We supply arms to firms that build welding cells, and they want a long-reach six-axis arc welding robot arm to fit into them. Plan on 1,000 a year. It needs 1,904 mm of reach to the wrist centre and a 3 kg torch, with up to 8.8 N m about the roll and bend axes and 2.9 N m about the twist. Speeds from base to flange are 170, 170, 175, 340, 340 and 520 degrees a second. The base has to make a full turn, and repeatability should be within 0.1 mm.

It bolts to the plinths the cell builders already use, with four M16 anchors on a 335 mm square. The torch has eight M4 screws and a 4 mm pin on a 56 mm circle. Its hose, 45 mm across, leaves the middle of the torch's back and mustn't catch on the fixtures. A 10 kg wire feeder rides on the elbow. Controls sit in a separate cabinet, fed with three-phase 200 V, 2.8 kVA, and everything from it should plug in at the back of the base. Expect spatter and grinding dust all day.

Cell builders get it folded, no more than 1.25 m high, and lift it in with a 350 kg hoist. It may sit unplugged for a year and must still know its position when it's switched on. We have our own machining and assembly, plus the usual outside firms for sheet metal, plastics, forgings, castings, extrusions, gears, heat treatment and paint.

**Design reasoning**

## What full stretch asks of the joints

I set the shoulder 150 mm ahead of the base axis, the lower arm at 760 mm, and the wrist 975 mm along and 200 mm above the elbow. Reach is 150 + 760 + √(975² + 200²) = 1,905 mm.

Estimated masses are 58 kg for the lower arm with its share of the reducers, 32 for the elbow, 18 for tube and fork, and 4 for the wrist. With feeder and torch, the shoulder holds (58 × 0.35 + 32 × 0.82 + 10 × 0.66 + 18 × 1.35 + 4 × 1.88 + 3 × 2.05) × 9.81 ≈ 890 N m. Each kilogram at the elbow costs about 7.5 N m there, so every casting from the elbow outward is aluminium.

## Getting a 45 mm hose past three wrist axes

The hose leaves the torch's centre, so the flange must be hollow. I run the hose on between open fork cheeks and through the roll shaft, to keep it off the fixtures.

| Choice | Taken | Weighed | Why it loses |
|---|---|---|---|
| Wrist drives | Two motors in the fork root, a belt in each cheek | Motors behind the elbow, driving concentric tubes | Two tubes with 4 mm walls in 9 mm bearings open the roll shaft's bore to 46 + 2 × 26 = 98 mm, against 68 |
| Elbow drive | Motor and reducer on the elbow axis | Parallel link from the shoulder | It saves about 140 N m at the shoulder, but folded to full stretch is 156°; a 200 mm crank then comes within 12° of collapse, with 42 mm between bar centres |
| Lower arm | One-sided | Two cheeks | The second must clear the shoulder motor's tail, so they stand over 300 mm apart |
| Base stop | Dog that swings aside | Fixed post | A 30 mm post and 18 mm lug at 225 mm radius cost 12° of the full turn |

## Torque and speed, axis by axis

| Axis | Load | Rated drive | Motor speed needed / available |
|---|---|---|---|
| Base | About 130 kg m² at full stretch | 800 N m: 0.5 s to full speed | 3,430 / 4,000 rpm |
| Shoulder | 890 N m | 1,078 N m | 3,430 / 4,000 |
| Elbow | 200 N m | 412 N m | 3,530 / 4,000 |
| Roll | 8.8 + 5 N m | 38 N m | 4,910 / 5,000 |
| Bend | 8.8 + 5 N m | 18 N m | 4,530 / 5,000 |
| Twist | 2.9 N m | 7.5 N m | 2,750 / 5,000, with bend moving |

The extra 5 N m is the wrist's own weight, 4 kg at about 0.13 m. The large joints use 121:1 cycloidal reducers with built-in angular contact bearings, so they need no separate main bearing. Motors are 1.3, 2 and 1.3 kW. Roll has 200 W, a 50:1 strain wave unit and a 60:104 gear pair. Bend has 100 W and an 80:1 strain wave unit. Twist has 100 W, then belt, bevel and spur stages, about 30:1 in all.

The forearm tilts the roll bearing with about 140 N m. On its 127 mm race that counts as 2 × 140 / 0.127 = 2.2 kN, against a 24 kN rating. On the flange, 8.8 N m across bearing rows 10 mm apart gives 0.9 kN against 11.5 kN.

## Taking the play out

The roll gears are cut with 0.06 mm of backlash. At the larger gear's 78 mm pitch radius that becomes 0.06 × 208 / 78 = 0.16 mm at a flange bent square to the roll axis, which is too much. The gear plate therefore swings about a dowel, and an eccentric pin sets the mesh before the screws lock it. The flange housing swings in the same way under a jack screw. Shims set the bevel pair.

## A lower arm loaded from one side

Some 67 kg beyond the elbow hangs about 0.22 m to the side of the beam, twisting it with 67 × 9.81 × 0.22 ≈ 145 N m. An open channel is weak in twist, so a second cast web, 7 mm thick, closes it to a box over 295 mm. The harness lies outside that web, under a flat cover.

Soft aluminium buffers end the shoulder's and elbow's travel. The shoulder's worst peak is 2,690 N m / 0.112 m = 24 kN, about half of what its buffer bears before it yields. After an overrun it is renewed.

## Pieces and how they are made

At 1,000 a year, sand patterns suit the large hollow pieces, and permanent moulds the thin covers.

| Pieces | Material | Process and what it asks |
|---|---|---|
| Base, turret | Cast iron | Sand cast; draft, cores, 3 mm stock on machined faces; chills in the turret's mould where the metal is thickest |
| Lower arm, stop housing | Ductile iron | Sand cast |
| Elbow housing, tube, fork, wrist body | Aluminium A356 | Sand cast; 2 mm stock |
| Belt covers, side cover, cable dome | Aluminium A356 | Gravity die cast; drafted walls of 4 to 4.5 mm |
| Roll shaft, gears, leg shaft, tool flange | 42CrMo4 | Turned; bores or seats ground; teeth hobbed |
| Motor base, seal carriers, retainer, input cap, pulleys | 6061-T6 | Turned |
| Gear plate; output housing | 6061-T6 | Laser-cut and bored; milled from plate |
| Trunnion; bevel spacer; eccentric pin | C45; 11SMnPb30; 42CrMo4 | Turned |
| Flat covers, plates, clamps, guard | Steel or aluminium sheet; stainless zero plates | Laser-cut, some bent or rolled |
| Buffers, stop pads; hose liner | 1050-H14; 6063-T6 | Sawn |
| Stop dog | 42CrMo4 | Plasma-cut, reamed |
| Battery board | FR4 | Etched, soldered |

The ring gears are hobbed last, on ground bores, and not hardened, so no heat can warp them. Of the gears made to our drawings, only the small leg pinion is induction hardened.

Motors, reducers, bearings, bevel gears, seals, belts, connectors and fasteners are bought.

## Cables through a full turn

Two lever-locked sockets sit on the back of the base. From there, four thin cables run as a flat band round the base reducer. The band's bend rolls as the turret turns, at 76 mm radius, or 7.5 diameters of the thickest cable. A rolled guard keeps it off the reducer.

Two 42 mm conduits carry the harness over shoulder and elbow. The wrist leads lie in the 9 mm between the roll shaft and the hose's 50 mm liner.

A lithium cell keeps the encoders' counts. About 3.4 Ah at 0.1 mA gives 34,000 h, before self-discharge. The cell is changed with the cabinet switched on, which keeps the encoders fed, so the counts aren't lost. Whoever changes it stands within the arm's reach, so the service instructions demand that the cabinet's stop button is pressed first. It cuts the drives and sets the brakes, but leaves the encoders their supply.

## Build and service

The turret gets its base drive on the bench and is screwed down from below. The made-up harness is then fed through, followed by shoulder drive, lower arm, elbow, roll shaft, tube, roll drive, fork and wrist. Each belt slides sideways onto a driven pulley with no outer flange, and slotted motor plates tighten it. Every grease room has an inlet and a vent, except that of the bevel gears, which is packed under the wrist's cap. The bend reducer can be topped up with only its cheek cover off.

## Check against the brief

- **Reach:** met, 1,905 mm.
- **Torch, wrist moments and feeder:** met for torque, by the table. The main bearings' tilting capacity is still to be confirmed by the reducer maker.
- **Speeds:** within the motors' top speeds, by the table. Roll has only 2% in hand. Torque at those speeds isn't shown: lifting 890 N m at 170° a second takes 890 × 2.97 = 2.6 kW from the 2 kW shoulder motor. Its torque curve must cover 7.4 N m plus losses at 3,430 rpm, or a larger motor goes in.
- **Full turn:** met, ±180°, with the stop about 1.5° beyond.
- **Repeatability 0.1 mm:** to be tested.
- **Anchors and torch mount:** met, with four 18 mm holes on a 335 mm square, and eight M4 threads and a 4 mm pin hole on a 56 mm circle.
- **Hose:** to be tested. The 46 mm way passes 45 mm, which is tight, and the hose must follow a bend of up to 135° at the wrist. That leaves it about 70 mm of radius, unless it bulges above the cheeks, where it can catch. The hose maker's least radius has to be asked, and the bend axis's travel set by it.
- **Supply:** to be tested. The motors total 5 kW, so the 2.8 kVA relies on their not all working at full power together. The shoulder's full-speed lift alone nearly fills it before losses, so the cabinet must limit or buffer such peaks, and the buyer has still to say what short overloads the feed allows.
- **Connections at the back:** met.
- **Folded height:** met, about 1.09 m.
- **350 kg hoist:** met at an estimated 280 to 295 kg, on three eyes rated 340 kg each; to be weighed.
- **A year unplugged:** met by the cell's capacity, 34,000 h against 8,760.
- **Spatter and dust:** metal covers and shaft seals are in place; sealing is to be tested. The conduits enter the dome and the side cover through open gaps, which need boots that aren't in the model yet.

Some weak spots stay open. The wrist leads bend to about 3.8 diameters where roll winds them in, half of what the base loop gives its cables, so they need a wider path or thinner leads, and then a flexing test. The bevel teeth have the highest root stress of the gears, roughly 170 MPa at rated torque. The shoulder conduit has only about 20 mm of spare length, so its cut length and clamping tolerances have to be worked out over the whole travel. Without its chills the turret would not cast sound.

design.py (build123d, millimetres) builds the pieces and their assembly, and ends with product, the parts list, where each made piece names the folder of its shop programs. Its other words: bodies: what moves as one, the first standing still; joins: how the copies of a body hold; joints: a tree, each at 0 in the pose drawn; stops: copies that meet at the end of a range; couples: gears, screws, belts and cables; followers: pushed along until they touch; cables: drawn only; order: each copy with the way it comes from, and how far; show: about six seconds of the product at work; stands: false if it is held, hung or bolted down; mounted: what a wall, door or bench holds; pushed: stays until it is moved on; carries: the load of its use; yearly: how many are made in a year; spec: the ratings, loads, sizes and flows of such a product; drives: what moves each axis; tools: tool points with their payload; unit: two parts of one bought reducer or screw; tolerances: datums, sizes and fits that matter, by piece. Part 1 of 5:

FILE: design.py
"""Six-axis hollow-wrist arc welding robot: 1,904 mm reach, 3 kg at the flange, folded for transport."""

import math
from collections import namedtuple
from functools import cache

from build123d import *


X, Y, Z = Vector(1, 0, 0), Vector(0, 1, 0), Vector(0, 0, 1)
CUT = Mode.SUBTRACT

# ---------------------------------------------------------------- axes and pose
SHOULDER_X, SHOULDER_Z = 150, 505
ARM_LENGTH = 760
ROLL_OFFSET = 200  # elbow axis to roll axis
BEND_X = 975  # elbow to bend axis, along the roll axis
TWIST_X = 30  # the twist axis lies ahead of the bend axis
LEAN = 68  # lower arm, back from upright
DROOP = 9.5  # upper arm, below level
RAISE = 3  # wrist, forward of square to the upper arm

FLOOR = Location()  # frame of base and turret
LOWER = Pos(SHOULDER_X, 0, SHOULDER_Z) * Rot(0, 90 - LEAN, 0)  # the elbow lies on its -x
ELBOW = Pos((LOWER * Pos(-ARM_LENGTH, 0, 0)).position) * Rot(0, DROOP, 0)
UPPER = ELBOW * Pos(0, 0, ROLL_OFFSET)
WRIST = UPPER * Pos(BEND_X, 0, 0) * Rot(0, -RAISE, 0)

# ---------------------------------------------------------------- shop sizes
DRAFT = 1.5
STOCK = 3  # on the machined faces of iron castings
LIGHT_STOCK = 2  # and of aluminium ones
LEAD_IN = 0.5
GEAR_ROOT = 1.2  # in the hollow corners of turned gears
PITCH = {3: 0.5, 4: 0.7, 5: 0.8, 6: 1, 8: 1.25, 10: 1.5, 12: 1.75, 16: 2}
TAP_DRILL = {3: 2.5, 4: 3.3, 5: 4.2, 6: 5, 8: 6.8, 10: 8.5, 12: 10.2, 16: 14}
CLEAR = {3: 3.4, 4: 4.5, 5: 5.5, 6: 6.6, 8: 9, 10: 11, 12: 13.5}
HEAD = {3: (5.5, 2.5), 4: (7, 3), 5: (8.5, 4), 6: (10, 5), 8: (13, 6), 10: (16, 8), 12: (18, 10)}  # ISO 4762: head, key


# ---------------------------------------------------------------- sketching
def plane(way, level):
    """The sketch plane square to an axis: (y, z) across X, (x, z) across Y, (x, y) across Z."""
    return Plane.YZ.offset(level) if way.X else Plane.XZ.offset(-level) if way.Y else Plane.XY.offset(level)


def on(way, level, spots):
    return [plane(way, level).from_local_coords((s[0], s[1], 0)) for s in spots]


def polar(radius, angles, centre=(0, 0)):
    return [(centre[0] + radius * math.cos(math.radians(a)), centre[1] + radius * math.sin(math.radians(a))) for a in angles]


def evenly(count, first=0):
    return [first + 360 * k / count for k in range(count)]


def grid(us, vs):
    return [(u, v) for u in us for v in vs]


def corners(*points):
    """An outline, as the circles that it runs round, from its corners (u, v, radius), anticlockwise."""
    out = []
    for before, (u, v, radius), after in zip(points[-1:] + points[:-1], points, points[1:] + points[:1]):
        a, b = (Vector(before[0] - u, before[1] - v)).normalized(), (Vector(after[0] - u, after[1] - v)).normalized()
        centre = Vector(u, v) + (a + b).normalized() * (radius / math.sin(math.acos(a.dot(b)) / 2))
        out.append((centre.X, centre.Y, math.copysign(radius, b.cross(a).Z)))
    return out


def oblong(u0, u1, v0, v1, radius):
    return corners((u0, v0, radius), (u1, v0, radius), (u1, v1, radius), (u0, v1, radius))


def disc(centre, radius):
    return [(centre[0], centre[1], radius)]


def grown(outline, by):
    return [(u, v, radius + by) for u, v, radius in outline]


def tangents(outline):
    """The straight runs of an outline, from each circle to the next; a negative radius is a hollow corner."""
    runs = []
    for (u0, v0, r0), (u1, v1, r1) in zip(outline, outline[1:] + outline[:1]):
        out = math.atan2(v1 - v0, u1 - u0) - math.acos((r0 - r1) / math.hypot(u1 - u0, v1 - v0))
        runs.append((Vector(u0 + r0 * math.cos(out), v0 + r0 * math.sin(out)), Vector(u1 + r1 * math.cos(out), v1 + r1 * math.sin(out))))
    return runs


def wire(outline):
    if len(outline) == 1:
        return Wire.make_circle(outline[0][2], Plane(outline[0][:2]))
    runs, edges = tangents(outline), []
    for (a, b), (c, d) in zip(runs[-1:] + runs[:-1], runs):
        edges += [Edge.make_tangent_arc(b, b - a, c), Edge.make_line(c, d)]
    return Wire(edges)


def sketch(way, level, outline):
    return plane(way, level) * Face(wire(outline))


def prism(way, start, end, outline):
    """An outline drawn straight along an axis, between two levels."""
    return Solid.extrude(sketch(way, start, outline), way * (end - start))


def pad(way, levels, outline, widest=None, edge=0, draft=DRAFT):
    """An outline drawn along an axis with draft away from its widest level (the first, if none is given); the far end is rounded."""
    widest = levels[0] if widest is None else widest
    solid = Solid.make_loft([plane(way, h) * wire(grown(outline, -abs(h - widest) * math.tan(math.radians(draft)))) for h in levels], ruled=True)
    return solid.fillet(edge, min(solid.faces(), key=lambda f: abs(f.center().dot(way) - levels[-1])).edges()) if edge else solid


def spun(way, centre, profile):
    """A profile of (radius, level) or (radius, level, fillet) turned about an axis through centre."""
    origin, out = on(way, 0, [centre])[0], plane(way, 0).x_dir
    points = [origin + out * p[0] + way * p[1] for p in profile]
    face = Face(Wire.make_polygon(points))
    for point, p in zip(points, profile):
        if len(p) > 2:
            face = face.fillet_2d(p[2], [min(face.vertices(), key=lambda v: (Vector(v) - point).length)])
    return Solid.revolve(face, 360, Axis(origin, way))


def rod(way, start, end, centre, d):
    return prism(way, start, end, disc(centre, d / 2))


def stepped(steps, lead, inside=False, root=0):
    """The (radius, level) corners of turned steps (diameter, from, to), with each proud corner chamfered and each hollow one rounded by root."""
    points, sign = [], -1 if inside else 1
    for k, (d, start, end) in enumerate(steps):
        rises = [sign * (d - steps[j][0]) / 2 if 0 <= j < len(steps) else math.inf for j in (k - 1, k + 1)]
        first, last = [lead if rise > 1.5 * lead else 0 for rise in rises]
        before, after = [(root,) if root and rise < 0 else () for rise in rises]
        points += [(d / 2 - sign * first, start), (d / 2, start + first)] if first else [(d / 2, start, *before)]
        points += [(d / 2, end - last), (d / 2 - sign * last, end)] if last else [(d / 2, end, *after)]
    return points


Turned = namedtuple("Turned", "way outside inside lead root", defaults=((), LEAD_IN, 0))


def turned(shape):
    bore = stepped(shape.inside, shape.lead, True, shape.root) if shape.inside else [(0, shape.outside[0][1]), (0, shape.outside[-1][2])]
    return spun(shape.way, (0, 0), stepped(shape.outside, shape.lead, root=shape.root) + bore[::-1])


Gear = namedtuple("Gear", "module teeth start end backlash", defaults=(0.01,))  # each wheel's teeth are so much thinner than half a pitch


def tooth_gap(gear, steps=4):
    """One flank of the gap that lies at half a pitch, root to tip, as (radius, angle from the tooth's middle); it is radial inside the base circle."""
    pitch = gear.module * gear.teeth / 2
    base, root, tip = pitch * math.cos(math.radians(20)), pitch - 1.25 * gear.module, pitch + gear.module
    involute = lambda r: math.tan(a := math.acos(min(base / r, 1))) - a
    half, start = math.pi / (2 * gear.teeth) - gear.backlash / (2 * pitch) + involute(pitch), max(base, root)
    return [(r, half - involute(r)) for r in [root] * (base > root) + [start + (tip - start) * k / steps for k in range(steps + 1)]]


def toothed(gear):
    """The outline of a spur gear with a tooth on its first axis."""
    flank, edges, step = tooth_gap(gear, 4 if gear.teeth < 42 else 2), [], 2 * math.pi / gear.teeth
    at, radial = lambda r, a: Vector(r * math.cos(a), r * math.sin(a)), 1 - len(flank) % 2
    for k in range(gear.teeth):
        sides = [[at(r, k * step + side * a) for r, a in flank] for side in (-1, 1)]
        for points in sides:
            edges += [Edge.make_line(*points[:2])] * radial + [Edge.make_three_point_arc(*points[j:j + 3]) for j in range(radial, len(points) - 2, 2)]
        edges += [Edge.make_line(sides[0][-1], sides[1][-1]), Edge.make_line(sides[1][0], at(flank[0][0], (k + 1) * step - flank[0][1]))]
    return Wire.combine(edges, 1e-6)[0]


def tooth_gaps(way, gear):
    """All that the hob takes off a blank."""
    rim = Wire.make_circle(gear.module * (gear.teeth / 2 + 3))
    return Solid.extrude(plane(way, gear.start) * Face(rim, [toothed(gear)]), way * (gear.end - gear.start))


# ---------------------------------------------------------------- machined features
# way points out of the face, toward the tool. Holes start at level and go in by depth; a milled floor lies at level, clear for depth above it.
Feature = namedtuple("Feature", "kind name way level spots size depth")


def tapped(name, way, level, spots, thread, depth):
    return Feature("tap", name, way, level, spots, thread, depth)


def drilled(name, way, level, spots, d, depth):
    return Feature("drill", name, way, level, spots, d, depth)


def reamed(name, way, level, spots, d, depth):
    return Feature("ream", name, way, level, spots, d, depth)


def spotted(name, way, level, spots, d, height):
    return Feature("spot", name, way, level, spots, d, height)


def bored(name, way, mouth, floor, centre, d):
    """A fitting bore, H7, with a lead-in at its mouth."""
    return Feature("bore", name, way, floor, [centre], d, abs(mouth - floor))


def milled(name, way, level, outline, height):
    return Feature("mill", name, way, level, outline, None, height)


def faced(name, way, level, outline, height=5):
    """An open face: nothing else stands above it."""
    return Feature("face", name, way, level, outline, None, height)


def machining(features):
    """The metal that these features take away."""
    solids = []
    for kind, _, way, level, spots, size, depth in features:
        axis, up = Vector(*map(abs, way)), sum(way)
        if kind in ("mill", "face"):
            solids.append(prism(axis, level, level + up * depth, spots))
            continue
        r = size / 2
        if kind == "tap":
            core, deep = TAP_DRILL[size] / 2, depth + 3 * PITCH[size]
            profile = [(0, 0), (r, 0), (r, -depth), (core, -depth), (core, -deep), (0, -deep - 0.6 * core)]
        elif kind == "drill":
            profile = [(0, 0), (r, 0), (r, -depth), (0, -depth - 0.6 * r)]
        elif kind == "ream":
            profile = [(0, 0), (r + LEAD_IN, 0), (r, -LEAD_IN), (r, -depth), (r - 0.1, -depth), (r - 0.1, -depth - 1), (0, -depth - 1 - 0.6 * (r - 0.1))]
        elif kind == "bore":
            profile = [(0, depth), (r + LEAD_IN, depth), (r, depth - LEAD_IN), (r, 0), (0, 0)]
        else:
            profile = [(0, depth), (r, depth), (r, 0), (0, 0)]
        solids += [spun(axis, spot, [(a, level + up * h) for a, h in profile]) for spot in spots]
    return solids


def tick(way, level, start, end, depth=0.6):
    """A groove by which an axis is set to its zero."""
    return milled("zero tick", way, level - depth * sum(way), [(*start, 1.3), (*end, 1.3)], depth + 2)


def finished(blank, features, askew=()):
    """Each of askew is (place, hole): a hole along the z of that place."""
    with BuildPart() as piece:
        add(blank)
        for feature in features:
            add(machining([feature]), mode=CUT)
        for place, hole in askew:
            add([place * solid for solid in machining([hole])], mode=CUT)
    return piece.part


Flat = namedtuple("Flat", "way level thickness outline holes windows features", defaults=((), (), ()))  # holes: (spots, diameter)


def flat(sheet):
    """A piece cut from sheet, which lies from its level toward +way."""
    top = sheet.level + sheet.thickness
    with BuildPart() as piece:
        extrude(sketch(sheet.way, sheet.level, sheet.outline), sheet.thickness, dir=sheet.way)
        for spots, d in sheet.holes:
            add([rod(sheet.way, sheet.level, top, spot, d) for spot in spots], mode=CUT)
        for window in sheet.windows:
            extrude(sketch(sheet.way, sheet.level, window), sheet.thickness, dir=sheet.way, mode=CUT)
        for feature in sheet.features:
            add(machining([feature]), mode=CUT)
    return piece.part


def blend(casting, radius, solid):
    """Adds a solid to the casting that is being built, with a fillet where the two meet."""
    add(solid)
    fillet(casting.edges(Select.NEW), radius)


def aimed(point, way, toward=None):
    """The place of a piece whose own z points along way."""
    return Plane(point, x_dir=toward or (Y if abs(way.X) > 0.9 else X), z_dir=way).location


def radial(way, level, radius, angle, toward):
    """The place of a piece that stands on a cylinder about an axis through the origin, its own z outward."""
    middle, point = on(way, level, [(0, 0), *polar(radius, [angle])])
    return aimed(point, (point - middle).normalized(), toward)


# ================================================================ bought units
# AC servo motors with brake and absolute encoder: the flange face is z = 0, the shaft points to +z, the plugs to +x.
Motor = namedtuple("Motor", "frame flange pilot spigot circle screw shaft reach key end_screw rotor body brake encoder")
MOTOR_2000 = Motor(130, 12, 110, 6, 145, 8, 24, 50, 8, 6, 74, 132, 48, 45)
MOTOR_1300 = Motor(130, 12, 110, 6, 145, 8, 24, 50, 8, 6, 74, 108, 48, 45)
MOTOR_200 = Motor(60, 8, 50, 3, 70, 5, 14, 30, 5, 5, 32, 64, 34, 22)
MOTOR_100 = Motor(40, 5, 30, 2.5, 46, 4, 8, 25, 0, 0, 20, 54, 27, 17)
POWER_PLUG, SIGNAL_PLUG = (35, 14), (20, 9)  # thread and length of the sockets on the large motors
PLUG_LENGTH = 42
TAIL_SOCKET, TAIL_SOCKETS = (12, 8), (-9, 9)  # the 100 W motors have two M12 sockets on their tail: thread and length, and their places across it
ANGLE_PLUG = (15, 18, 16, 12.5)  # on each an angled plug: its nut, its height, and the reach and level of its outlet
SHAFT_FLAT = 0.5


def motor_holes(motor, centre=(0, 0)):
    return polar(motor.circle / 2, evenly(4, 45), centre)


def motor_sockets(motor):
    """Where the power and the encoder socket stand on the case, and their sizes."""
    return [(Vector(motor.frame / 2 + 5, 0, 21 - motor.body), POWER_PLUG), (Vector(0.42 * motor.frame, 0, -motor.body - motor.brake - motor.encoder / 2), SIGNAL_PLUG)]


def motor_tail(motor):
    return -motor.body - motor.brake - motor.encoder


def square_case(motor, start, end, fins):
    """A length of a motor's case: its corners are clear for the screws, and two of its sides have fins for so far from its end."""
    half = motor.frame / 2
    with BuildPart() as case:
        add(prism(Z, start, end, oblong(1 - half, half - 1, 1 - half, half - 1, 0.3 * half)))
        add([rod(Z, start, end, spot, HEAD[motor.screw][0] + 1.5) for spot in motor_holes(motor)], mode=CUT)
        add([prism(Z, start, end, [(*spot, HEAD[motor.screw][0] / 2 + 0.6), (2 * spot[0], 2 * spot[1], half)]) for spot in motor_holes(motor)], mode=CUT)
        if fins:
            with Locations((0, 0, end)), GridLocations(9, motor.frame, 7, 2):
                Box(5, 14, fins, align=(Align.CENTER, Align.CENTER, Align.MIN), mode=CUT)
    return case.part


def make_motor_stator(motor):
    half = motor.frame / 2
    with BuildPart() as case:
        add(prism(Z, 0, -motor.flange, oblong(-half, half, -half, half, 0.3 * half if half > 40 else 3)))
        add(square_case(motor, -motor.flange, -motor.body, (motor.body - 30) * (half > 40)))
        add(turned(Turned(Z, [(motor.pilot - 0.02, -1, motor.spigot)])))
        add([rod(Z, 0, -motor.flange, spot, CLEAR[motor.screw]) for spot in motor_holes(motor)], mode=CUT)
        add(rod(Z, -motor.flange - 6, 8 - motor.body, (0, 0), motor.rotor + 1), mode=CUT)
        add(rod(Z, motor.spigot, -motor.body, (0, 0), motor.shaft + 1.06), mode=CUT)
        if half > 40:
            seat, (thread, length) = motor_sockets(motor)[0]
            add(prism(X, half - 2, seat.X, oblong(-20, 20, seat.Z - 20, seat.Z + 20, 4)))
            add(rod(X, seat.X, seat.X + length, (0, seat.Z), thread))
    return case.part


def make_motor_rotor(motor):
    tail = -motor.body - motor.brake - motor.encoder / 2
    with BuildPart() as rotor:
        add(turned(Turned(Z, [(motor.shaft + 1, tail, -motor.body + 8.5), (motor.rotor, -motor.body + 8.5, -motor.flange - 6.5), (motor.shaft + 1, -motor.flange - 6.5, motor.spigot), (motor.shaft - 0.01, motor.spigot, motor.reach)], lead=0.3)))
        if motor.key:
            add(prism(X, 0, motor.shaft / 2 + 0.375 * motor.key, [(0, 0.45 * motor.reach, motor.key / 2 - 0.01), (0, motor.reach - motor.key, motor.key / 2 - 0.01)]))
            add(rod(Z, motor.reach, motor.reach - 2.5 * motor.end_screw, (0, 0), motor.end_screw), mode=CUT)
        else:
            add(prism(Z, motor.spigot + 2, motor.reach, oblong(motor.shaft / 2 - SHAFT_FLAT, motor.shaft, -4, 4, 0.1)), mode=CUT)
    return rotor.part


def make_motor_brake(motor, finned=False):
    start, end = -motor.body, -motor.body - motor.brake
    with BuildPart() as brake:
        add(rod(Z, start, end, (0, 0), 0.86 * motor.frame))
        add([rod(Z, start, end, spot, HEAD[motor.screw][0] + 1.5) for spot in motor_holes(motor)], mode=CUT)
        if finned:
            add(square_case(motor, start - 2, end, motor.brake - 2))
        add(rod(Z, start, end, (0, 0), motor.shaft + 1.06), mode=CUT)
    return brake.part


def make_motor_encoder(motor):
    start = -motor.body - motor.brake
    with BuildPart() as encoder:
        add(pad(Z, [start, start - motor.encoder], disc((0, 0), 0.4 * motor.frame), edge=0.05 * motor.frame))
        if motor.frame > 80:
            seat, (thread, length) = motor_sockets(motor)[1]
            add(prism(X, 20, seat.X, oblong(-15, 15, seat.Z - 15, seat.Z + 15, 3)))
            add(rod(X, seat.X, seat.X + length, (0, seat.Z), thread))
        if motor == MOTOR_100:
            add([rod(Z, motor_tail(motor) + 3, motor_tail(motor) - TAIL_SOCKET[1], (0, v), TAIL_SOCKET[0]) for v in TAIL_SOCKETS])
        add(rod(Z, start, start - motor.encoder / 2 - 1, (0, 0), motor.shaft + 1.06), mode=CUT)
    return encoder.part


def make_plug(size):
    thread, length = size
    with BuildPart() as plug:
        add(turned(Turned(Z, [(thread + 6, 0, length + 4), (thread, length + 4, PLUG_LENGTH - 10), (0.7 * thread, PLUG_LENGTH - 10, PLUG_LENGTH)], lead=1)))
        add(rod(Z, 0, length + 0.5, (0, 0), thread), mode=CUT)
    return plug.part


def make_angle_plug():
    """Its face is z = 0, and its lead leaves toward +x."""
    (nut, height, reach, level), (thread, length) = ANGLE_PLUG, TAIL_SOCKET
    with BuildPart() as plug:
        add(turned(Turned(Z, [(nut, 0, length + 1), (nut - 2, length + 1, height)])))
        add(rod(X, 0, reach, (0, level), 10))
        add(rod(Z, 0, length + 0.5, (0, 0), thread), mode=CUT)
    return plug.part


# Two-stage cycloidal reducers on their own angular contact bearings: the output face is z = 0, the motor stands at +z
Cycloid = namedtuple("Cycloid", "output neck body rim rim_from rim_to length circle rim_screw spots screw")  # the screws' heads stand beside the neck; the body is the pilot
CLUSTERS = [spot for a in evenly(3) for spot in polar(71, (a - 16.5, a, a + 16.5)) + polar(50, [a])]
BIG = Cycloid(182, 204, 208, 244, 44, 64, 92, 226, 12, CLUSTERS, 10)
SMALL = Cycloid(135, 158, 160, 190, 30, 46, 76, 175, 8, polar(48, (55, 90, 125, 235, 270, 305)), 12)
MAIN_RATIO = 121
MOTOR_GAP = 20  # back of the reducer to the motor's face
OUTPUT_PILOT = 5
INPUT_SEAL, SEAL_SEAT, SEAL_SHOULDER = (35, 52, 7), 9, 44  # the seal is pressed in from the reducer's side, against a shoulder so far from the motor's face, with this bore
INPUT_NOSE = (31, 6)  # the gear goes in on its motor from the air side, and this cone opens the seal's lip
INPUT_SCREW = 35
OUTPUT_THREAD = 24


def rim_holes(unit, centre=(0, 0)):
    return polar(unit.circle / 2, evenly(12, 15), centre)


def make_cycloid_case(unit):
    with BuildPart() as case:
        add(turned(Turned(Z, [(unit.neck, 8, unit.rim_from), (unit.rim, unit.rim_from, unit.rim_to), (unit.body - 0.03, unit.rim_to, unit.length)],
                          [(unit.output + 0.06, 8, 30), (unit.output - 12, 30, unit.length - 22), (unit.output + 0.06, unit.length - 22, unit.length)], 1)))
        add([rod(Z, unit.rim_from, unit.rim_to, spot, CLEAR[unit.rim_screw]) for spot in rim_holes(unit)], mode=CUT)
    return case.part


def make_cycloid_output(unit):
    with BuildPart() as output:
        add(turned(Turned(Z, [(unit.output - 0.03, 0, 29.95), (unit.output - 13, 29.95, unit.length - 21.95), (unit.output - 0.03, unit.length - 21.95, unit.length - 1)],
                          [(23, 0, unit.length - 42), (INPUT_SEAL[0] + 1, unit.length - 42, unit.length - 1)])))
        add([rod(Z, 0, OUTPUT_THREAD, spot, unit.screw) for spot in unit.spots], mode=CUT)
    return output.part


def make_input_gear():
    """The reducer's input gear, bored and keyed for the motor: z = 0 is the motor's face; the teeth at its tip are left off"""
    motor, hub, (nose, cone) = MOTOR_1300, INPUT_SEAL[0], INPUT_NOSE
    end = motor.reach + 8
    with BuildPart() as gear:
        add(turned(Turned(Z, [(hub, motor.spigot + 1, end), (22, end, motor.reach + INPUT_SCREW - 12)],
                          [(motor.shaft, motor.spigot + 1, motor.reach), (CLEAR[6], motor.reach, motor.reach + INPUT_SCREW - 12)])))
        add(spun(Z, (0, 0), [(hub / 2, end - cone), (hub, end - cone), (hub, end), (nose / 2, end)]), mode=CUT)
        add(prism(Z, motor.spigot + 1, motor.reach, oblong(0, motor.shaft / 2 + 3.3, -4, 4, 0.1)), mode=CUT)
    return gear.part


# Housed strain wave units, size 17, with their own output bearing: the output face is z = 0, the input comes from +z
Wave = namedtuple("Wave", "ratio output body rim rim_from rim_to length rim_spots spots screw pilot")
ROLL_UNIT = Wave(50, 50, 62, 80, 16, 24, 44, polar(35.5, evenly(4)), polar(19, evenly(6)), 5, 26)
BEND_UNIT = Wave(80, 50, 58, 74, 18, 24, 24, polar(33, evenly(8, 22.5)), polar(20, evenly(12)), 4, 26)
WAVE_PILOT, WAVE_CAM, FLEXSPLINE_END = 3, (43, 11, 19), 20  # the generator with its flexible bearing fills the flexspline; the output's threads are blind, 2 d deep
ROLL_HUB, ROLL_SEAL, ROLL_SEAL_Z = 9, (22, 35, 6), 32  # the roll generator's hub starts here, and runs in a lip seal
INPUT_BEARING, INPUT_BEARINGS_Z = (10, 19, 5), (-WAVE_PILOT, 20.5)  # the bend generator's shaft runs in the output's bore and in the input cap
BEND_SEAL, BEND_SEAL_Z, BEND_INPUT = (10, 18, 4), 30.5, (31, 40.7)  # and carries the pulley between these levels
PULLEY_BORE, PULLEY_KEY = 8, (2, 6)
PULLEY_KEY_AT = (2.8, 0, -1)  # from the belt's middle


def make_wave_case(unit):
    with BuildPart() as case:
        add(turned(Turned(Z, [(unit.body - 0.02, 3, unit.rim_from), (unit.rim, unit.rim_from, unit.rim_to)], [(unit.output + 0.06, 3, 8), (unit.output - 3, 8, 14), (unit.output + 0.06, 14, unit.rim_to)])))
        if unit.length > unit.rim_to:
            add(prism(Z, unit.rim_to, unit.length, oblong(-30, 30, -30, 30, 3)))
            floor = ROLL_SEAL_Z - ROLL_SEAL[2]
            add([rod(Z, start, unit.length, (0, 0), d) for d, start in ((ROLL_SEAL[1] - 4, unit.rim_to), (ROLL_SEAL[1], floor), (MOTOR_200.pilot, ROLL_SEAL_Z + 1))], mode=CUT)
            add([rod(Z, unit.length, unit.length - 12, spot, MOTOR_200.screw) for spot in motor_holes(MOTOR_200)], mode=CUT)
        add([rod(Z, unit.rim_from, unit.rim_to, spot, CLEAR[4]) for spot in unit.rim_spots], mode=CUT)
    return case.part


def make_wave_output(unit):
    cam, start, _ = WAVE_CAM
    with BuildPart() as output:
        add(turned(Turned(Z, [(unit.pilot - 0.02, -WAVE_PILOT, 0), (unit.output - 0.02, 0, 7.95), (unit.output - 4, 7.95, 14.05), (unit.output - 0.02, 14.05, FLEXSPLINE_END)],
                          [(INPUT_BEARING[1], -WAVE_PILOT, start - 0.5), (cam + 0.1, start - 0.5, FLEXSPLINE_END)], 0.3)))
        add([rod(Z, 0, 2 * unit.screw, spot, unit.screw) for spot in unit.spots], mode=CUT)
    return output.part


def make_wave_generator(unit):
    _, start, end = WAVE_CAM
    with BuildPart() as generator:
        if unit.length > unit.rim_to:
            tip = unit.length - MOTOR_200.reach
            add(turned(Turned(Z, [(17, ROLL_HUB, start), WAVE_CAM, (ROLL_SEAL[0], end, 36)], [(CLEAR[5], ROLL_HUB, tip), (MOTOR_200.shaft, tip, 36)], 0.3)))
            add(prism(Z, tip, 36, oblong(0, 9.3, -2.5, 2.5, 0.1)), mode=CUT)
        else:
            (low, high), (shoulder, tip), journal = INPUT_BEARINGS_Z, BEND_INPUT, INPUT_BEARING[0] + 0.005
            add(turned(Turned(Z, [(journal, low, low + INPUT_BEARING[2]), (12.5, low + INPUT_BEARING[2], start), WAVE_CAM, (12.5, end, high), (journal, high, shoulder), (PULLEY_BORE - 0.01, shoulder, tip)], lead=0.3)))
            add(aimed(Vector(PULLEY_KEY_AT) + Z * (shoulder + 6), X, Z) * make_key(*PULLEY_KEY), mode=CUT)
            add(rod(Z, tip, tip - 8, (0, 0), 3), mode=CUT)
    return generator.part


def make_ring(bore, outer, width, lead=0.3):
    with BuildPart() as ring:
        add(turned(Turned(Z, [(outer, 0, width)], [(bore, 0, width)], lead)))
    return ring.part


def make_race(size, outer):
    """One ring of a rolling bearing (bore, outside, width); the rollers' track keeps the two together."""
    bore, outside, width = size
    middle, track = (bore + outside) / 2, (outside - bore) / 8
    steps = [(middle - track, 0, 0.3 * width), (middle + track, 0.3 * width, 0.7 * width), (middle - track, 0.7 * width, width)]
    with BuildPart() as ring:
        if outer:
            add(turned(Turned(Z, [(outside, 0, width)], [(middle + track / 2, 0, 0.3 * width - 0.02), (middle + track + 0.04, 0.3 * width - 0.02, 0.7 * width + 0.02), (middle + track / 2, 0.7 * width + 0.02, width)], 0.2)))
        else:
            add(turned(Turned(Z, steps, [(bore, 0, width)], 0.2)))
    return ring.part


def make_seal(size):
    """A rotary lip seal, as it sits in its bore and on its shaft: its air side is z = 0."""
    bore, outer, width = size[0] / 2, size[1] / 2, size[2]
    with BuildPart() as seal:
        add(spun(Z, (0, 0), [(bore + 0.8, 0), (outer, 0), (outer, width - 0.5), (outer - 0.5, width), (outer - 1.4, width), (outer - 1.4, 1.5), (bore + 2, 1.5), (bore + 2, width - 1), (bore + 0.6, width - 1), (bore - 0.03, width - 2), (bore - 0.03, width - 2.6), (bore + 0.8, width - 3.4)]))
    return seal.part


LOCK_NUT = (55, 2, 75, 67, 11)  # KM11 to DIN 981: thread, pitch, outside, bearing face, width


def make_lock_nut():
    d, _, outside, face, width = LOCK_NUT
    with BuildPart() as nut:
        add(spun(Z, (0, 0), [(d / 2, 0), (face / 2, 0), (outside / 2, 2.3), (outside / 2, width), (d / 2, width)]))
        with PolarLocations(outside / 2, 4):
            Box(6, 7, 3 * width, mode=CUT)
    return nut.part


def make_key(width, length):
    with BuildPart() as key:
        add(prism(Z, 0, width, [((width - length) / 2, 0, width / 2), ((length - width) / 2, 0, width / 2)]))
    return key.part


@cache
def make_screw(d, length, button=False):
    head, key = (1.9 * d if d < 6 else 1.75 * d, 0.66 * d) if button else HEAD[d]
    high = 0.55 * d if button else d
    with BuildPart() as screw:
        add(spun(Z, (0, 0), [(0, -length), (d / 2, -length), (d / 2, 0), (head / 2, 0), (head / 2, 0.3 * high if button else high - d / 12), (0.5 * d if button else head / 2 - d / 12, high), (0, high)]))
        with BuildSketch(Plane.XY.offset(high)):
            RegularPolygon(key / 2, 6, major_radius=False)
        extrude(amount=-0.55 * high, mode=CUT)
    return screw.part


def make_set_screw(d, length):
    with BuildPart() as screw:
        add(rod(Z, 0, -length, (0, 0), d))
        with BuildSketch():
            RegularPolygon(d / 4, 6, major_radius=False)
        extrude(amount=-0.5 * length, mode=CUT)
    return screw.part


def make_dowel(d, length):
    with BuildPart() as pin:
        add(turned(Turned(Z, [(d, 0, length)])))
    return pin.part


def make_eye_bolt():
    """DIN 580 M12."""
    with BuildPart() as eye:
        add(spun(Z, (0, 0), [(0, -20.5), (6, -20.5), (6, 0), (15, 0), (15, 3), (10, 10), (0, 10)]))
        with Locations(Pos(0, 0, 27) * Rot(90, 0, 90)):
            Torus(21, 5.8)
    return eye.part


CLIP_FOOT = 2


def clip_eye(d, screw):
    return Vector(d / 2 + screw + 3, 0, d / 2 + 1.5)


def make_p_clip(d, screw):
    """A cushioned clip round a bundle that runs along y; its screw stands on the origin."""
    centre, reach = tuple(clip_eye(d, screw))[::2], screw + 1.5
    with BuildPart() as clip:
        add(rod(Y, -6, 6, centre, d + 3))
        add(prism(Z, 0, CLIP_FOOT, oblong(-reach, centre[0], -6, 6, 1)))
        add(rod(Y, -6, 6, centre, d), mode=CUT)
        add(rod(Z, 0, CLIP_FOOT, (0, 0), CLEAR[screw]), mode=CUT)
    return clip.part


TERMINAL_T, TERMINAL_REACH = 1, 16


def make_ring_terminal():
    """For 2.5 mm2 and M4: the ring lies on z = 0, the barrel points to +x."""
    with BuildPart() as terminal:
        add(prism(Z, 0, TERMINAL_T, [(0, 0, 4), (8, 0, 1.5)]))
        add(rod(X, 7, TERMINAL_REACH, (0, 2.1), 4))
        add(rod(Z, 0, TERMINAL_T, (0, 0), CLEAR[4]), mode=CUT)
    return terminal.part


# The small motors' leads: six cores of 0.5 mm2 for power and brake, eight of 0.14 for an encoder; and their in-line plugs: bore, outside, length
LEAD_D, ENCODER_LEAD_D = 6.5, 5
LEAD_PLUG, ENCODER_LEAD_PLUG = (LEAD_D, 15, 45), (ENCODER_LEAD_D, 12, 40)
ELBOW_LEAD_D, ELBOW_PLUG = 11, (24, 16, 50)
CONDUIT_D, CONDUIT_PINCH = 42, 1  # the conduits' ribs are left off


def make_elbow_plug():
    high, wide, length = ELBOW_PLUG
    with BuildPart() as plug:
        add(prism(Z, 0, length, oblong(-high / 2, high / 2, -wide / 2, wide / 2, 2)))
        add(rod(Z, 0, length, (0, 0), ELBOW_LEAD_D), mode=CUT)
    return plug.part


def make_grommet(hole, bore):
    """For sheet of 2."""
    with BuildPart() as grommet:
        add(turned(Turned(Z, [(hole + 6, -2, 0), (hole, 0, 2), (hole + 6, 2, 4)], [(bore, -2, 4)])))
    return grommet.part


# A buffer is a block of soft aluminium on a sunk screw. It bears the drive's peak torque unharmed, takes an overrun by crushing down to the screw's head, and is then renewed
Buffer = namedtuple("Buffer", "length width height screw floor")
L_BUFFER, U_BUFFER = Buffer(20, 28, 25, 6, 6), Buffer(16, 14, 16, 4, 4)  # 660 J in 10 mm, and 210 J in 7


def buffer_features(buffer):
    return [spotted("screw's head", Z, buffer.floor, [(0, 0)], HEAD[buffer.screw][0] + 1, buffer.height - buffer.floor), drilled("screw", Z, buffer.floor, [(0, 0)], CLEAR[buffer.screw], buffer.floor)]


def buffer_block(buffer):
    with BuildPart() as block:
        Box(buffer.width, buffer.length, buffer.height, align=(Align.CENTER, Align.CENTER, Align.MIN))
    return block.part


def make_shoulder_buffer():
    return finished(buffer_block(L_BUFFER), buffer_features(L_BUFFER))


def make_elbow_buffer():
    return finished(buffer_block(U_BUFFER), buffer_features(U_BUFFER))


# ================================================================ base
FOOT, FOOT_H, ANCHOR, ANCHOR_HOLE = 375, 22, 335, 18  # for four M16 anchors
BASE_PARTING = 10
DRUM_R, DRUM_WALL, DRUM_TOP, BASE_FLOOR = 188, 12, 163, 24
CONE_R = 128  # the reducer's pedestal spreads into the floor, which carries the whole tilting moment
S_OUTPUT_Z = 40  # the reducer's output flange stands still on the base
BOX_BACK, BOX_HALF, BOX_TOP, BOX_WALL = -312, 106, 136, 10
BOX_MOUTH = (-87, 87, 27, 119)
PLATE_SCREWS = grid((-95, -30, 30, 95), (19.5, 126.5))
STOP_SCREWS = grid([-298], (-62, 62)) + grid([-246], (-56, 56))
DOG_PIVOT, STOP_DOWEL, STOP_DOWEL_SIZE, STOP_DOWEL_DEPTH = (-287, 0), (-243, 0), (16, 26), 16
DOG_PIN, DOG_SHOULDER, DOG_PIN_Z = (20, 16, 22), 30, BOX_TOP - 2  # ISO 7379: shoulder, thread, thread length; the shoulder's length and its seat
HARNESS_D, BASE_CLIP_X, BASE_CLIP_Z = 22, -129, 36  # the harness where it is bundled, and its clip, which a driver reaches through the connector box
DRAIN, DRAIN_Y, DRAIN_Z = (0, 80), 186, 14.5  # old grease leaves the S reducer from under its middle
ANCHORS = grid((-ANCHOR / 2, ANCHOR / 2), (-ANCHOR / 2, ANCHOR / 2))
RELIEF_R, RELIEF_Z, FIXTURE_HOLES = 160, 5, polar(148, evenly(6))
EARTH, EARTH_X = (-80, 35), 191
FOOT_PINS = [(170, -100), (170, 100)]


def foot_outline():
    h, side = FOOT / 2, [(FOOT / 2, 70, 6), (FOOT / 2, FOOT / 2, 14), (70, FOOT / 2, 6), (58, FOOT / 2 - 12, 6), (-58, FOOT / 2 - 12, 6)]
    return corners(*[(*polar(math.hypot(u, v), [math.degrees(math.atan2(v, u)) + turn])[0], r) for turn in evenly(4) for u, v, r in side])


def base_rooms():
    """What the core of the connector box leaves hollow."""
    return [prism(X, BOX_BACK + 14, -205, oblong(BOX_WALL + 2 - BOX_HALF, BOX_HALF - BOX_WALL - 2, BASE_PARTING + BOX_WALL, BOX_MOUTH[3], 10)),
            prism(X, BOX_BACK - 10, -140, oblong(*BOX_MOUTH, 6))]


@cache
def base_casting():
    inner, top, seat = DRUM_R - DRUM_WALL - 4, DRUM_TOP + STOCK, S_OUTPUT_Z + OUTPUT_PILOT + STOCK
    with BuildPart() as base:
        add(pad(Z, [-STOCK, BASE_PARTING, FOOT_H], foot_outline(), BASE_PARTING, 3))
        blend(base, 6, spun(Z, (0, 0), [(0, -STOCK), (DRUM_R - 0.4, -STOCK), (DRUM_R, BASE_PARTING), (DRUM_R - 3.5, top), (0, top)]))
        add(pad(Z, [BASE_PARTING, BOX_TOP + STOCK], oblong(BOX_BACK - 2 * STOCK, -120, -BOX_HALF - 1, BOX_HALF + 1, 8)))
        add(spun(Z, (0, 0), [(0, top + 1), (0, S_OUTPUT_Z + STOCK), (86, S_OUTPUT_Z + STOCK), (87, seat), (103, seat), (CONE_R, BASE_FLOOR, 8), (inner - 3, BASE_FLOOR, 5), (inner + 1, top + 1)]), mode=CUT)
        add(pad(Z, [BASE_PARTING, EARTH[1] + 12], oblong(158, EARTH_X + STOCK, EARTH[0] - 13, EARTH[0] + 13, 6), edge=4))
        add(prism(Z, BASE_FLOOR - 1, BASE_CLIP_Z + 10, oblong(BASE_CLIP_X, -100, -11, 11, 2)))
        add(pad(Z, [-STOCK - 1, RELIEF_Z], disc((0, 0), RELIEF_R), edge=4, draft=10), mode=CUT)
        add(base_rooms(), mode=CUT)
        add(pad(Z, [BOX_MOUTH[3] + 1, DOG_PIN_Z - DOG_PIN[2] - 4], [(*DOG_PIVOT, 16), (*STOP_DOWEL, 16)], edge=3))
        split(bisect_by=Plane.YZ.offset(BOX_BACK - STOCK))
    return base.part


BASE_FEATURES = [
    drilled("fixture holes", Z, BASE_FLOOR, FIXTURE_HOLES, 8, BASE_FLOOR - RELIEF_Z + 1),
    faced("foot", -Z, 0, oblong(-200, 200, -200, 200, 10)),
    spotted("heads of the reducer screws", -Z, 16, [(u, v) for u, v in BIG.spots], 18, 16),
    drilled("reducer screws", -Z, 16, BIG.spots, CLEAR[10], 32),
    drilled("anchor holes", -Z, 0, ANCHORS, ANCHOR_HOLE, FOOT_H + 2),
    reamed("pins that locate the foot", -Z, 0, FOOT_PINS, 12, 12),
    faced("rim", Z, DRUM_TOP, disc((0, 0), DRUM_R + 5)),
    milled("seat of the stop housing", Z, BOX_TOP, oblong(BOX_BACK - 20, -215, -BOX_HALF - 15, BOX_HALF + 15, 10), 6),
    spotted("reducer boss", Z, S_OUTPUT_Z + OUTPUT_PILOT, [(0, 0)], 212, 6),
    bored("reducer pilot", Z, S_OUTPUT_Z + OUTPUT_PILOT, S_OUTPUT_Z, (0, 0), BIG.output),
    milled("grease channel from the reducer's bore", Z, S_OUTPUT_Z - 3, [(0, 0, 7), (*DRAIN, 7)], 3),
    drilled("grease drain, down", Z, S_OUTPUT_Z - 3, [DRAIN], 6, S_OUTPUT_Z - 3 - DRAIN_Z),
    milled("seat of the drain plug", -Z, DRAIN_Z + 11, oblong(-36, 36, DRAIN_Y, DRAIN_Y + 19, 9), 32),
    tapped("grease drain", Y, DRAIN_Y, [(DRAIN[0], DRAIN_Z)], 12, 15),
    drilled("grease drain, out", Y, DRAIN_Y, [(DRAIN[0], DRAIN_Z)], TAP_DRILL[12], DRAIN_Y - DRAIN[1] + 4),
    tapped("stop housing", Z, BOX_TOP, STOP_SCREWS, 8, 20),
    spotted("shoulder of the dog's pin", Z, DOG_PIN_Z, [DOG_PIVOT], DOG_PIN[0] + 0.5, BOX_TOP - DOG_PIN_Z),
    tapped("dog's pin", Z, DOG_PIN_Z, [DOG_PIVOT], DOG_PIN[1], DOG_PIN[2] + 8),
    reamed("stop housing's dowel", Z, BOX_TOP, [STOP_DOWEL], STOP_DOWEL_SIZE[0] - 0.03, STOP_DOWEL_DEPTH),
    tapped("harness clip", -X, BASE_CLIP_X, [(0, BASE_CLIP_Z)], 6, 13),
    milled("earth lug", -Z, EARTH[1] + 13, oblong(EARTH_X, EARTH_X + 19, EARTH[0] - 25, EARTH[0] + 25, 9), 50),
    tapped("earth lug", X, EARTH_X, [EARTH], 8, 14),
    *[milled("connector face", way, BOX_TOP / 2 + 5 - way.Z, oblong(BOX_BACK - 19, BOX_BACK, -BOX_HALF - 12, BOX_HALF + 12, 9), 70) for way in (Z, -Z)],
    tapped("connector plate", -X, BOX_BACK, PLATE_SCREWS, 6, 11),
]


def make_base():
    return finished(base_casting(), BASE_FEATURES)


# Connector plate, with the two lever-locked sockets and the battery door
PLATE_T, DOOR_T = 4, 4
PLATE_X = BOX_BACK - PLATE_T
SOCKETS, SOCKET_SPANS, SOCKET_FLANGE = [(-62, 73), (-14, 73)], (103, 83), 4.5  # power and signals: rectangular housings of size 16 B (32 x 103) and 10 B (32 x 83)
SOCKET_SCREWS = [spot for (u, v), span in zip(SOCKETS, SOCKET_SPANS) for spot in grid((u - 16, u + 16), (v - span / 2, v + span / 2))]
DOOR_CENTRE = (49, 74)
DOOR_SCREWS = grid((DOOR_CENTRE[0] - 32, DOOR_CENTRE[0] + 32), (DOOR_CENTRE[1] - 33, DOOR_CENTRE[1] + 33))
BOARD_OUTLINE, BOARD_T, BOARD_AT, BOARD_RISE = oblong(-23, 23, -15, 15, 2), 1.6, (49, 92), 10
BOARD_HOLES = [(-19, 11), (19, 11), (-19, -11), (19, -11)]
BOARD_POSTS = [(BOARD_AT[0] + u, BOARD_AT[1] + v) for u, v in BOARD_HOLES]
CELL_D, CELL_LENGTH = 17.5, 50
CELL_CLIP, PLATE_EARTH = (49, 68), (17, 62)
CONNECTOR_PLATE = Flat(X, PLATE_X, PLATE_T, oblong(-103, 103, 12, 134, 5), [(PLATE_SCREWS, CLEAR[6])],
                       [oblong(u - 17.5, u + 17.5, v - span / 2 + 8.5, v + span / 2 - 8.5, 2) for (u, v), span in zip(SOCKETS, SOCKET_SPANS)] + [oblong(22.5, 75.5, 38, 110, 3)],
                       [tapped("sockets, door, earth", -X, PLATE_X, SOCKET_SCREWS + DOOR_SCREWS + [PLATE_EARTH], 4, PLATE_T + 2)])
BATTERY_DOOR = Flat(X, PLATE_X - DOOR_T, DOOR_T, oblong(DOOR_CENTRE[0] - 38, DOOR_CENTRE[0] + 38, DOOR_CENTRE[1] - 42, DOOR_CENTRE[1] + 41, 4),
                    [(DOOR_SCREWS + [PLATE_EARTH], CLEAR[4]), (BOARD_POSTS, CLEAR[3])], [], [tapped("battery clip", X, PLATE_X, [CELL_CLIP], 4, DOOR_T + 2)])


def make_connector_plate():
    return flat(CONNECTOR_PLATE)


def make_battery_door():
    return flat(BATTERY_DOOR)


def make_battery_board():
    return flat(Flat(Z, 0, BOARD_T, BOARD_OUTLINE, [(BOARD_HOLES, 3.2)]))


def make_board_post():
    with BuildPart() as post:
        with BuildSketch():
            RegularPolygon(2.75, 6, major_radius=False)
            Circle(1.5, mode=CUT)
        extrude(amount=BOARD_RISE)
    return post.part


def make_battery():
    with BuildPart() as cell:
        add(turned(Turned(Z, [(CELL_D, -CELL_LENGTH / 2, CELL_LENGTH / 2)], lead=1)))
    return cell.part


def make_socket(span):
    """Bulkhead housing with its insert and locking lever; z points out of the plate."""
    along = lambda half, less, radius: oblong(-half, half, less - span / 2, span / 2 - less, radius)
    with BuildPart() as socket:
        add(prism(Z, 0, SOCKET_FLANGE, along(21.5, -5, 4)))
        add(prism(Z, SOCKET_FLANGE, 25, along(21, 5.5, 5)))
        add(prism(Z, -16, 0, along(17, 9.5, 2)))
        add(prism(Z, 14, 25, along(17.5, 9, 2)), mode=CUT)
        add([rod(Z, 14, 23, spot, 1.6) for spot in grid(range(-10, 11, 4), range(-21, 22, 7))])  # its contacts
        add([prism(X, u, u + 2, [(0, 12, 6), (13.5 - span / 2, 22, 4)]) for u in (-23, 21)])
        add([rod(Z, 0, SOCKET_FLANGE, spot, CLEAR[4]) for spot in grid((-16, 16), (-span / 2, span / 2))], mode=CUT)
    return socket.part


# The turret's stop: a dog that swings aside before it meets its pad, so that the turret is caught 1.5 degrees past each end of its full turn.
# The pads are of soft aluminium: they bear the drive's peak torque unharmed, take an overrun at full speed (500 J) by crushing 8 mm, and are then renewed
STOP_X, STOP_HALF, STOP_TOP, STOP_FLOOR = (-316, -255), 84, 197, 147
DOG_T, DOG_HUB, DOG_REACH, DOG_NOSE, DOG_SWING = 15, 19, 87, 9, 25.5
DOG_WASHER = (20.1, 28, 1)  # a shim ring to DIN 988
STOP_LID_SCREWS = grid((-307, -264), (-75, 75))
PAD_T, PAD_HEIGHT, PAD_LENGTH, PAD_REACH = 25, 15, 28, 32  # the pad's middle lies so far along the dog's flank
JAW_ANGLE = DOG_SWING - math.degrees(math.asin((DOG_HUB - DOG_NOSE) / DOG_REACH))
STOP_OUTLINE = oblong(STOP_X[0] - 1, STOP_X[1] + 1, -STOP_HALF - 1, STOP_HALF + 1, 6)
ZERO_PLATE = Flat(Z, 0, 2, corners((-14, -13, 2), (14, -13, 2), (14, 7, 2), (-14, 7, 2)), [([(-8, 0), (8, 0)], CLEAR[5])])
ZERO_TICK = ((0, -13), (0, -5))
S_ZERO_ANGLE, S_ZERO_R, S_ZERO_Z = 198, (245, 219), (160, 185)  # the pair of plates on stop housing and turret, edge over edge
S_ZERO_SCREWS = [polar(8, (S_ZERO_ANGLE - 90, S_ZERO_ANGLE + 90), polar(r, [S_ZERO_ANGLE])[0]) for r in S_ZERO_R]


def beside(centre, angle, along, aside):
    """A point so far along a line from centre, and so far to its left."""
    return polar(along, [angle], polar(aside, [angle + 90], centre)[0])[0]


def jaw(side, along, stock=0):
    return beside(DOG_PIVOT, side * JAW_ANGLE, along, side * (DOG_HUB + PAD_T - stock))


@cache
def stop_housing_casting():
    bottom, top = BOX_TOP - LIGHT_STOCK, STOP_TOP + LIGHT_STOCK
    half = [(-308, 67, 5), (-288, 67, 5), (*jaw(1, 10, 2), 3), (*jaw(1, 52, 2), 2)]
    post = corners(*[(*beside((0, 0), S_ZERO_ANGLE, S_ZERO_R[0] + along, aside), 3) for along, aside in ((-11, -14), (8, -14), (8, 14), (-11, 14))])
    with BuildPart() as housing:
        add(pad(Z, [bottom, top], STOP_OUTLINE))
        add(pad(Z, [bottom, STOP_FLOOR - 1], oblong(-270, -230, -74, 74, 8), edge=2))
        add(pad(Z, [bottom, S_ZERO_Z[0] + LIGHT_STOCK], post))
        add(pad(Z, [top + 1, STOP_FLOOR + LIGHT_STOCK], corners(*[(u, -v, r) for u, v, r in half], *half[::-1]), draft=1.2), mode=CUT)
    return housing.part

STOP_FEATURES = [
    faced("foot", -Z, BOX_TOP, oblong(-330, -210, -100, 95, 5)),
    faced("lid face", Z, STOP_TOP, oblong(-330, -245, -95, 95, 5)),
    milled("dog's floor and jaws", Z, STOP_FLOOR, corners((*jaw(-1, -4), 9), (*jaw(-1, 58), 9), (-232, -40, 9), (-232, 40, 9), (*jaw(1, 58), 9), (*jaw(1, -4), 9), (-307, 25, 9), (-307, -25, 9)), STOP_TOP - STOP_FLOOR),
    spotted("seat of the zero plate", Z, S_ZERO_Z[0], polar(S_ZERO_R[0] - 4, [S_ZERO_ANGLE]), 38, LIGHT_STOCK + 1),
    spotted("screw seats", Z, STOP_FLOOR - 3, STOP_SCREWS, 15, STOP_TOP - STOP_FLOOR + 3),
    drilled("screws", Z, STOP_FLOOR - 3, STOP_SCREWS, CLEAR[8], 11),
    bored("dog's pin", Z, STOP_FLOOR, BOX_TOP - 0.5, DOG_PIVOT, DOG_PIN[0]),
    milled("slot of the dowel", Z, BOX_TOP - 0.5, [(*end, STOP_DOWEL_SIZE[0] / 2 + 0.02) for end in polar(0.5, (0, 180), STOP_DOWEL)], STOP_FLOOR - BOX_TOP + 1),
    tapped("lid", Z, STOP_TOP, STOP_LID_SCREWS, 4, 9),
    tapped("zero plate", Z, S_ZERO_Z[0], S_ZERO_SCREWS[0], 5, 10),
]
STOP_LID = Flat(Z, STOP_TOP, 2, oblong(*STOP_X, -STOP_HALF, STOP_HALF, 5), [(STOP_LID_SCREWS, CLEAR[4])])
STOP_DOG = Flat(Z, 0, DOG_T, [(0, 0, DOG_HUB), (DOG_REACH, 0, DOG_NOSE)], [], [], [reamed("pivot", Z, DOG_T, [(0, 0)], DOG_PIN[0], DOG_T + 3)])


def make_stop_housing():
    return finished(stop_housing_casting(), STOP_FEATURES)


def make_stop_lid():
    return flat(STOP_LID)


def make_stop_dog():
    return flat(STOP_DOG)


def make_stop_pad():
    with BuildPart() as block:
        Box(PAD_LENGTH, PAD_T, PAD_HEIGHT)
    return block.part


def make_zero_plate():
    return flat(ZERO_PLATE)


def make_dog_pin():
    shoulder, thread, length = DOG_PIN
    with BuildPart() as pin:
        add(turned(Turned(Z, [(thread, -length, 0), (shoulder - 0.04, 0, DOG_SHOULDER), (30, DOG_SHOULDER, DOG_SHOULDER + 14)], lead=0.3)))
        with BuildSketch(Plane.XY.offset(DOG_SHOULDER + 14)):
            RegularPolygon(5, 6, major_radius=False)
        extrude(amount=-7, mode=CUT)
    return pin.part


# ================================================================ turret
SHOULDER = (SHOULDER_X, SHOULDER_Z)
RIM_R, RIM_Z, STEP_R, DECK_Z = 231, (166, 187), 197, 205
RIM_HOLES = polar(214, (30, 60, 120, 150, 180, 210, 270, 300, 330))  # for the dogs that narrow the turret's travel
TUB_R, TUB_TOP, TUB_WALL = 189, 325, 13
S_SEAT_Z = S_OUTPUT_Z + BIG.rim_to
S_MOTOR_Z = S_OUTPUT_Z + BIG.length + MOTOR_GAP
MOTOR_WALL, PILOT_DEPTH, DISC_PRESS = 16, 7, 0.06
MOTOR_BASE_D, MOTOR_BASE_SCREWS = 206, polar(95, evenly(6))
RING_R, RING_Y, UPRIGHT_Y = 138, -100, -72
RING_HOLES = polar(144, (50, 130), SHOULDER)
L_OUTPUT_Y = -142
L_SEAT_Y = L_OUTPUT_Y + BIG.rim_to
L_MOTOR_Y = L_OUTPUT_Y + BIG.length + MOTOR_GAP
EYES = [((-90, -128), 364, 55), ((61, 151), 335, 55), ((-108, 126), 335, 100)]  # place, seat and way of the ring; the folded robot's centre of gravity lies between the three, and slings of 2 m pass the arm
EYE_POST_R = 20.5
RIM_LUGS = [(-40, -26), (26, 40)]  # the vise grips the rim by two ribs, so that no heavy block stands on it
HARNESS_WINDOW = [(-133, -38, 8), (-133, 38, 8), (-150, 25, 22.5), (-150, -25, 22.5)]  # a motor's plug passes it beside all the other leads
LEDGE_ANGLE, LEDGE_R, LEDGE_Z, TUB_CLIP_ANGLE = 168, 140, (155, 164), 148  # a ledge under the window carries the loop's upper clip
TUB_BACK_Z, TUB_COVER_SCREWS, TUB_PLUG, TUB_PLUG_D = 260, [(-161, -55), (-138, 106)], (-128, 80), 30  # the tub is cut down at the back, and a cover lies over the window
GUARD_R, GUARD_T, GUARD_Z, GUARD_SEAM = 126, 1.5, (50, 130), (210, 2)  # a rolled band keeps the harness loop off the reducer's rim and screws; its open seam
GUARD_SEAT_TOP, GUARD_SCREW_Z, GUARD_ANGLES = 154, 112, (150, 180, 240, 270)  # where the loop's bend never comes
GUARD_SEATS = [radial(Z, GUARD_SCREW_Z, GUARD_R, angle, Z) for angle in GUARD_ANGLES]
LEDGE_CLIP, TUB_CLIP, BRANCH_D = polar(LEDGE_R, [LEDGE_ANGLE])[0], polar(141, [TUB_CLIP_ANGLE])[0], 26
S_PORTS, L_VENT = polar(77, (0, 180)), (SHOULDER_X, SHOULDER_Z + 82)  # grease inlet and vents, beside the motors
DOME_Y = -160
DOME = corners((-80, 210, 10), (80, 210, 10), (80, 256, 18), (-6, 372, 24), (-42, 366, 20), (-80, 288, 30))
DOME_SCREWS = [(-69, 270), (69, 242), (-22, 351)]
DOME_HOLE = [(-8, 296, 28), (8, 294, 28)]  # the conduit passes freely
DOME_CLIP = Pos(-8, -145, 262) * radial(Z, 0, 1, 220, Z) * Pos(0, 0, -1)  # and is held by a clip on a rib behind the dome
ZERO_SCREWS = [(170, -97), (186, -97)]
ZERO_Z, ZERO_BLOCK_Y, ZERO_BLOCK_SCREW = 664, -110, (154, 651)
L_PIN, ZERO_PIN_D = (19, 138), 8  # from the shoulder: with the lower arm upright, a pin passes through it into the turret
L_STOP_Y, BUFFER_Y = -170, -154
L_FLANKS = [(201.5, 44, 146), (296, -104, 112)]  # each flank of the arm, 1.5 degrees past its end of travel: its way, its offset to the left, and where it meets its buffer
RIM_PAD_HOLES, RIM_PAD_SCREW, RIM_SCREW = polar(207, (234, 246)), polar(214, [240]), polar(214, [270])
TURRET_LUG = corners((192, -19, 4), (229, -9, 4), (229, 9, 4), (192, 19, 4))  # it strikes the dog


def buffer_seat(k, along=0, proud=0):
    angle, offset, reach = L_FLANKS[k]
    return beside(SHOULDER, angle, reach + along, offset + math.copysign(L_BUFFER.height - proud, offset))


BUFFERS = [aimed(on(Y, BUFFER_Y, [buffer_seat(k)])[0], on(Y, 0, polar(1, [angle - math.copysign(90, offset)]))[0], Y) for k, (angle, offset, _) in enumerate(L_FLANKS)]


def buffer_pocket(k):
    """Its wall is the buffer's seat, and its floor a ledge that keeps the buffer from turning."""
    outline = [(*buffer_seat(k, along, proud), 9) for along, proud in ((-36, 0), (-36, 20), (36, 20), (36, 0))]
    return milled("buffer seat", -Y, BUFFER_Y + L_BUFFER.width / 2, corners(*outline[::-1 if k else 1]), L_BUFFER.width + 5)


def eye_seat(x, y, level):
    """The top of a post, milled flat from its own side, so that the collar of a DIN 580 eye bears all round"""
    way = Y if y > 0 else -Y
    return milled("seat of the lifting eye", way, y - way.Y * EYE_POST_R, oblong(x - 30, x + 30, level, level + 24, 9), 2 * EYE_POST_R)


def turret_rooms():
    """What the cores leave hollow: the tub round the S motor, the way to the dome, the shoulder's bore."""
    inner = TUB_R - TUB_WALL
    tub = spun(Z, (0, 0), [(0, DECK_Z), (inner, DECK_Z, 8), (inner - 4, TUB_TOP - TUB_WALL, 16), (0, TUB_TOP - TUB_WALL)]) & prism(Z, 0, 400, oblong(-200, 200, UPRIGHT_Y - 4, 200, 1))
    mouth = prism(Z, 300, 345, corners((-98, UPRIGHT_Y + 1, 15), (135, UPRIGHT_Y + 1, 15), (135, 70, 30), (60, 150, 40), (-70, 150, 40), (-98, 90, 30)))
    notch = prism(X, -210, -70, corners((UPRIGHT_Y + 1, TUB_BACK_Z, 2), (122, TUB_BACK_Z, 5), (140, 350, 2), (UPRIGHT_Y + 1, 350, 2)))
    way = prism(Y, DOME_Y - 10, -60, corners((-56, 222, 12), (55, 222, 12), (55, 256, 12), (-18, 345, 22), (-56, 285, 20)))
    bore = spun(Y, SHOULDER, [(0, -120), (121, -120), (121, L_SEAT_Y - STOCK), (101, L_SEAT_Y - STOCK), (101, L_MOTOR_Y - MOTOR_WALL - STOCK), (MOTOR_2000.pilot / 2 - STOCK, L_MOTOR_Y - MOTOR_WALL - STOCK), (MOTOR_2000.pilot / 2 - STOCK, 0), (0, 0)])
    return [tub, mouth, notch, way - DOME_CLIP * prism(X, -50, 36, oblong(-9, 9, -20, 0, 2)), bore]
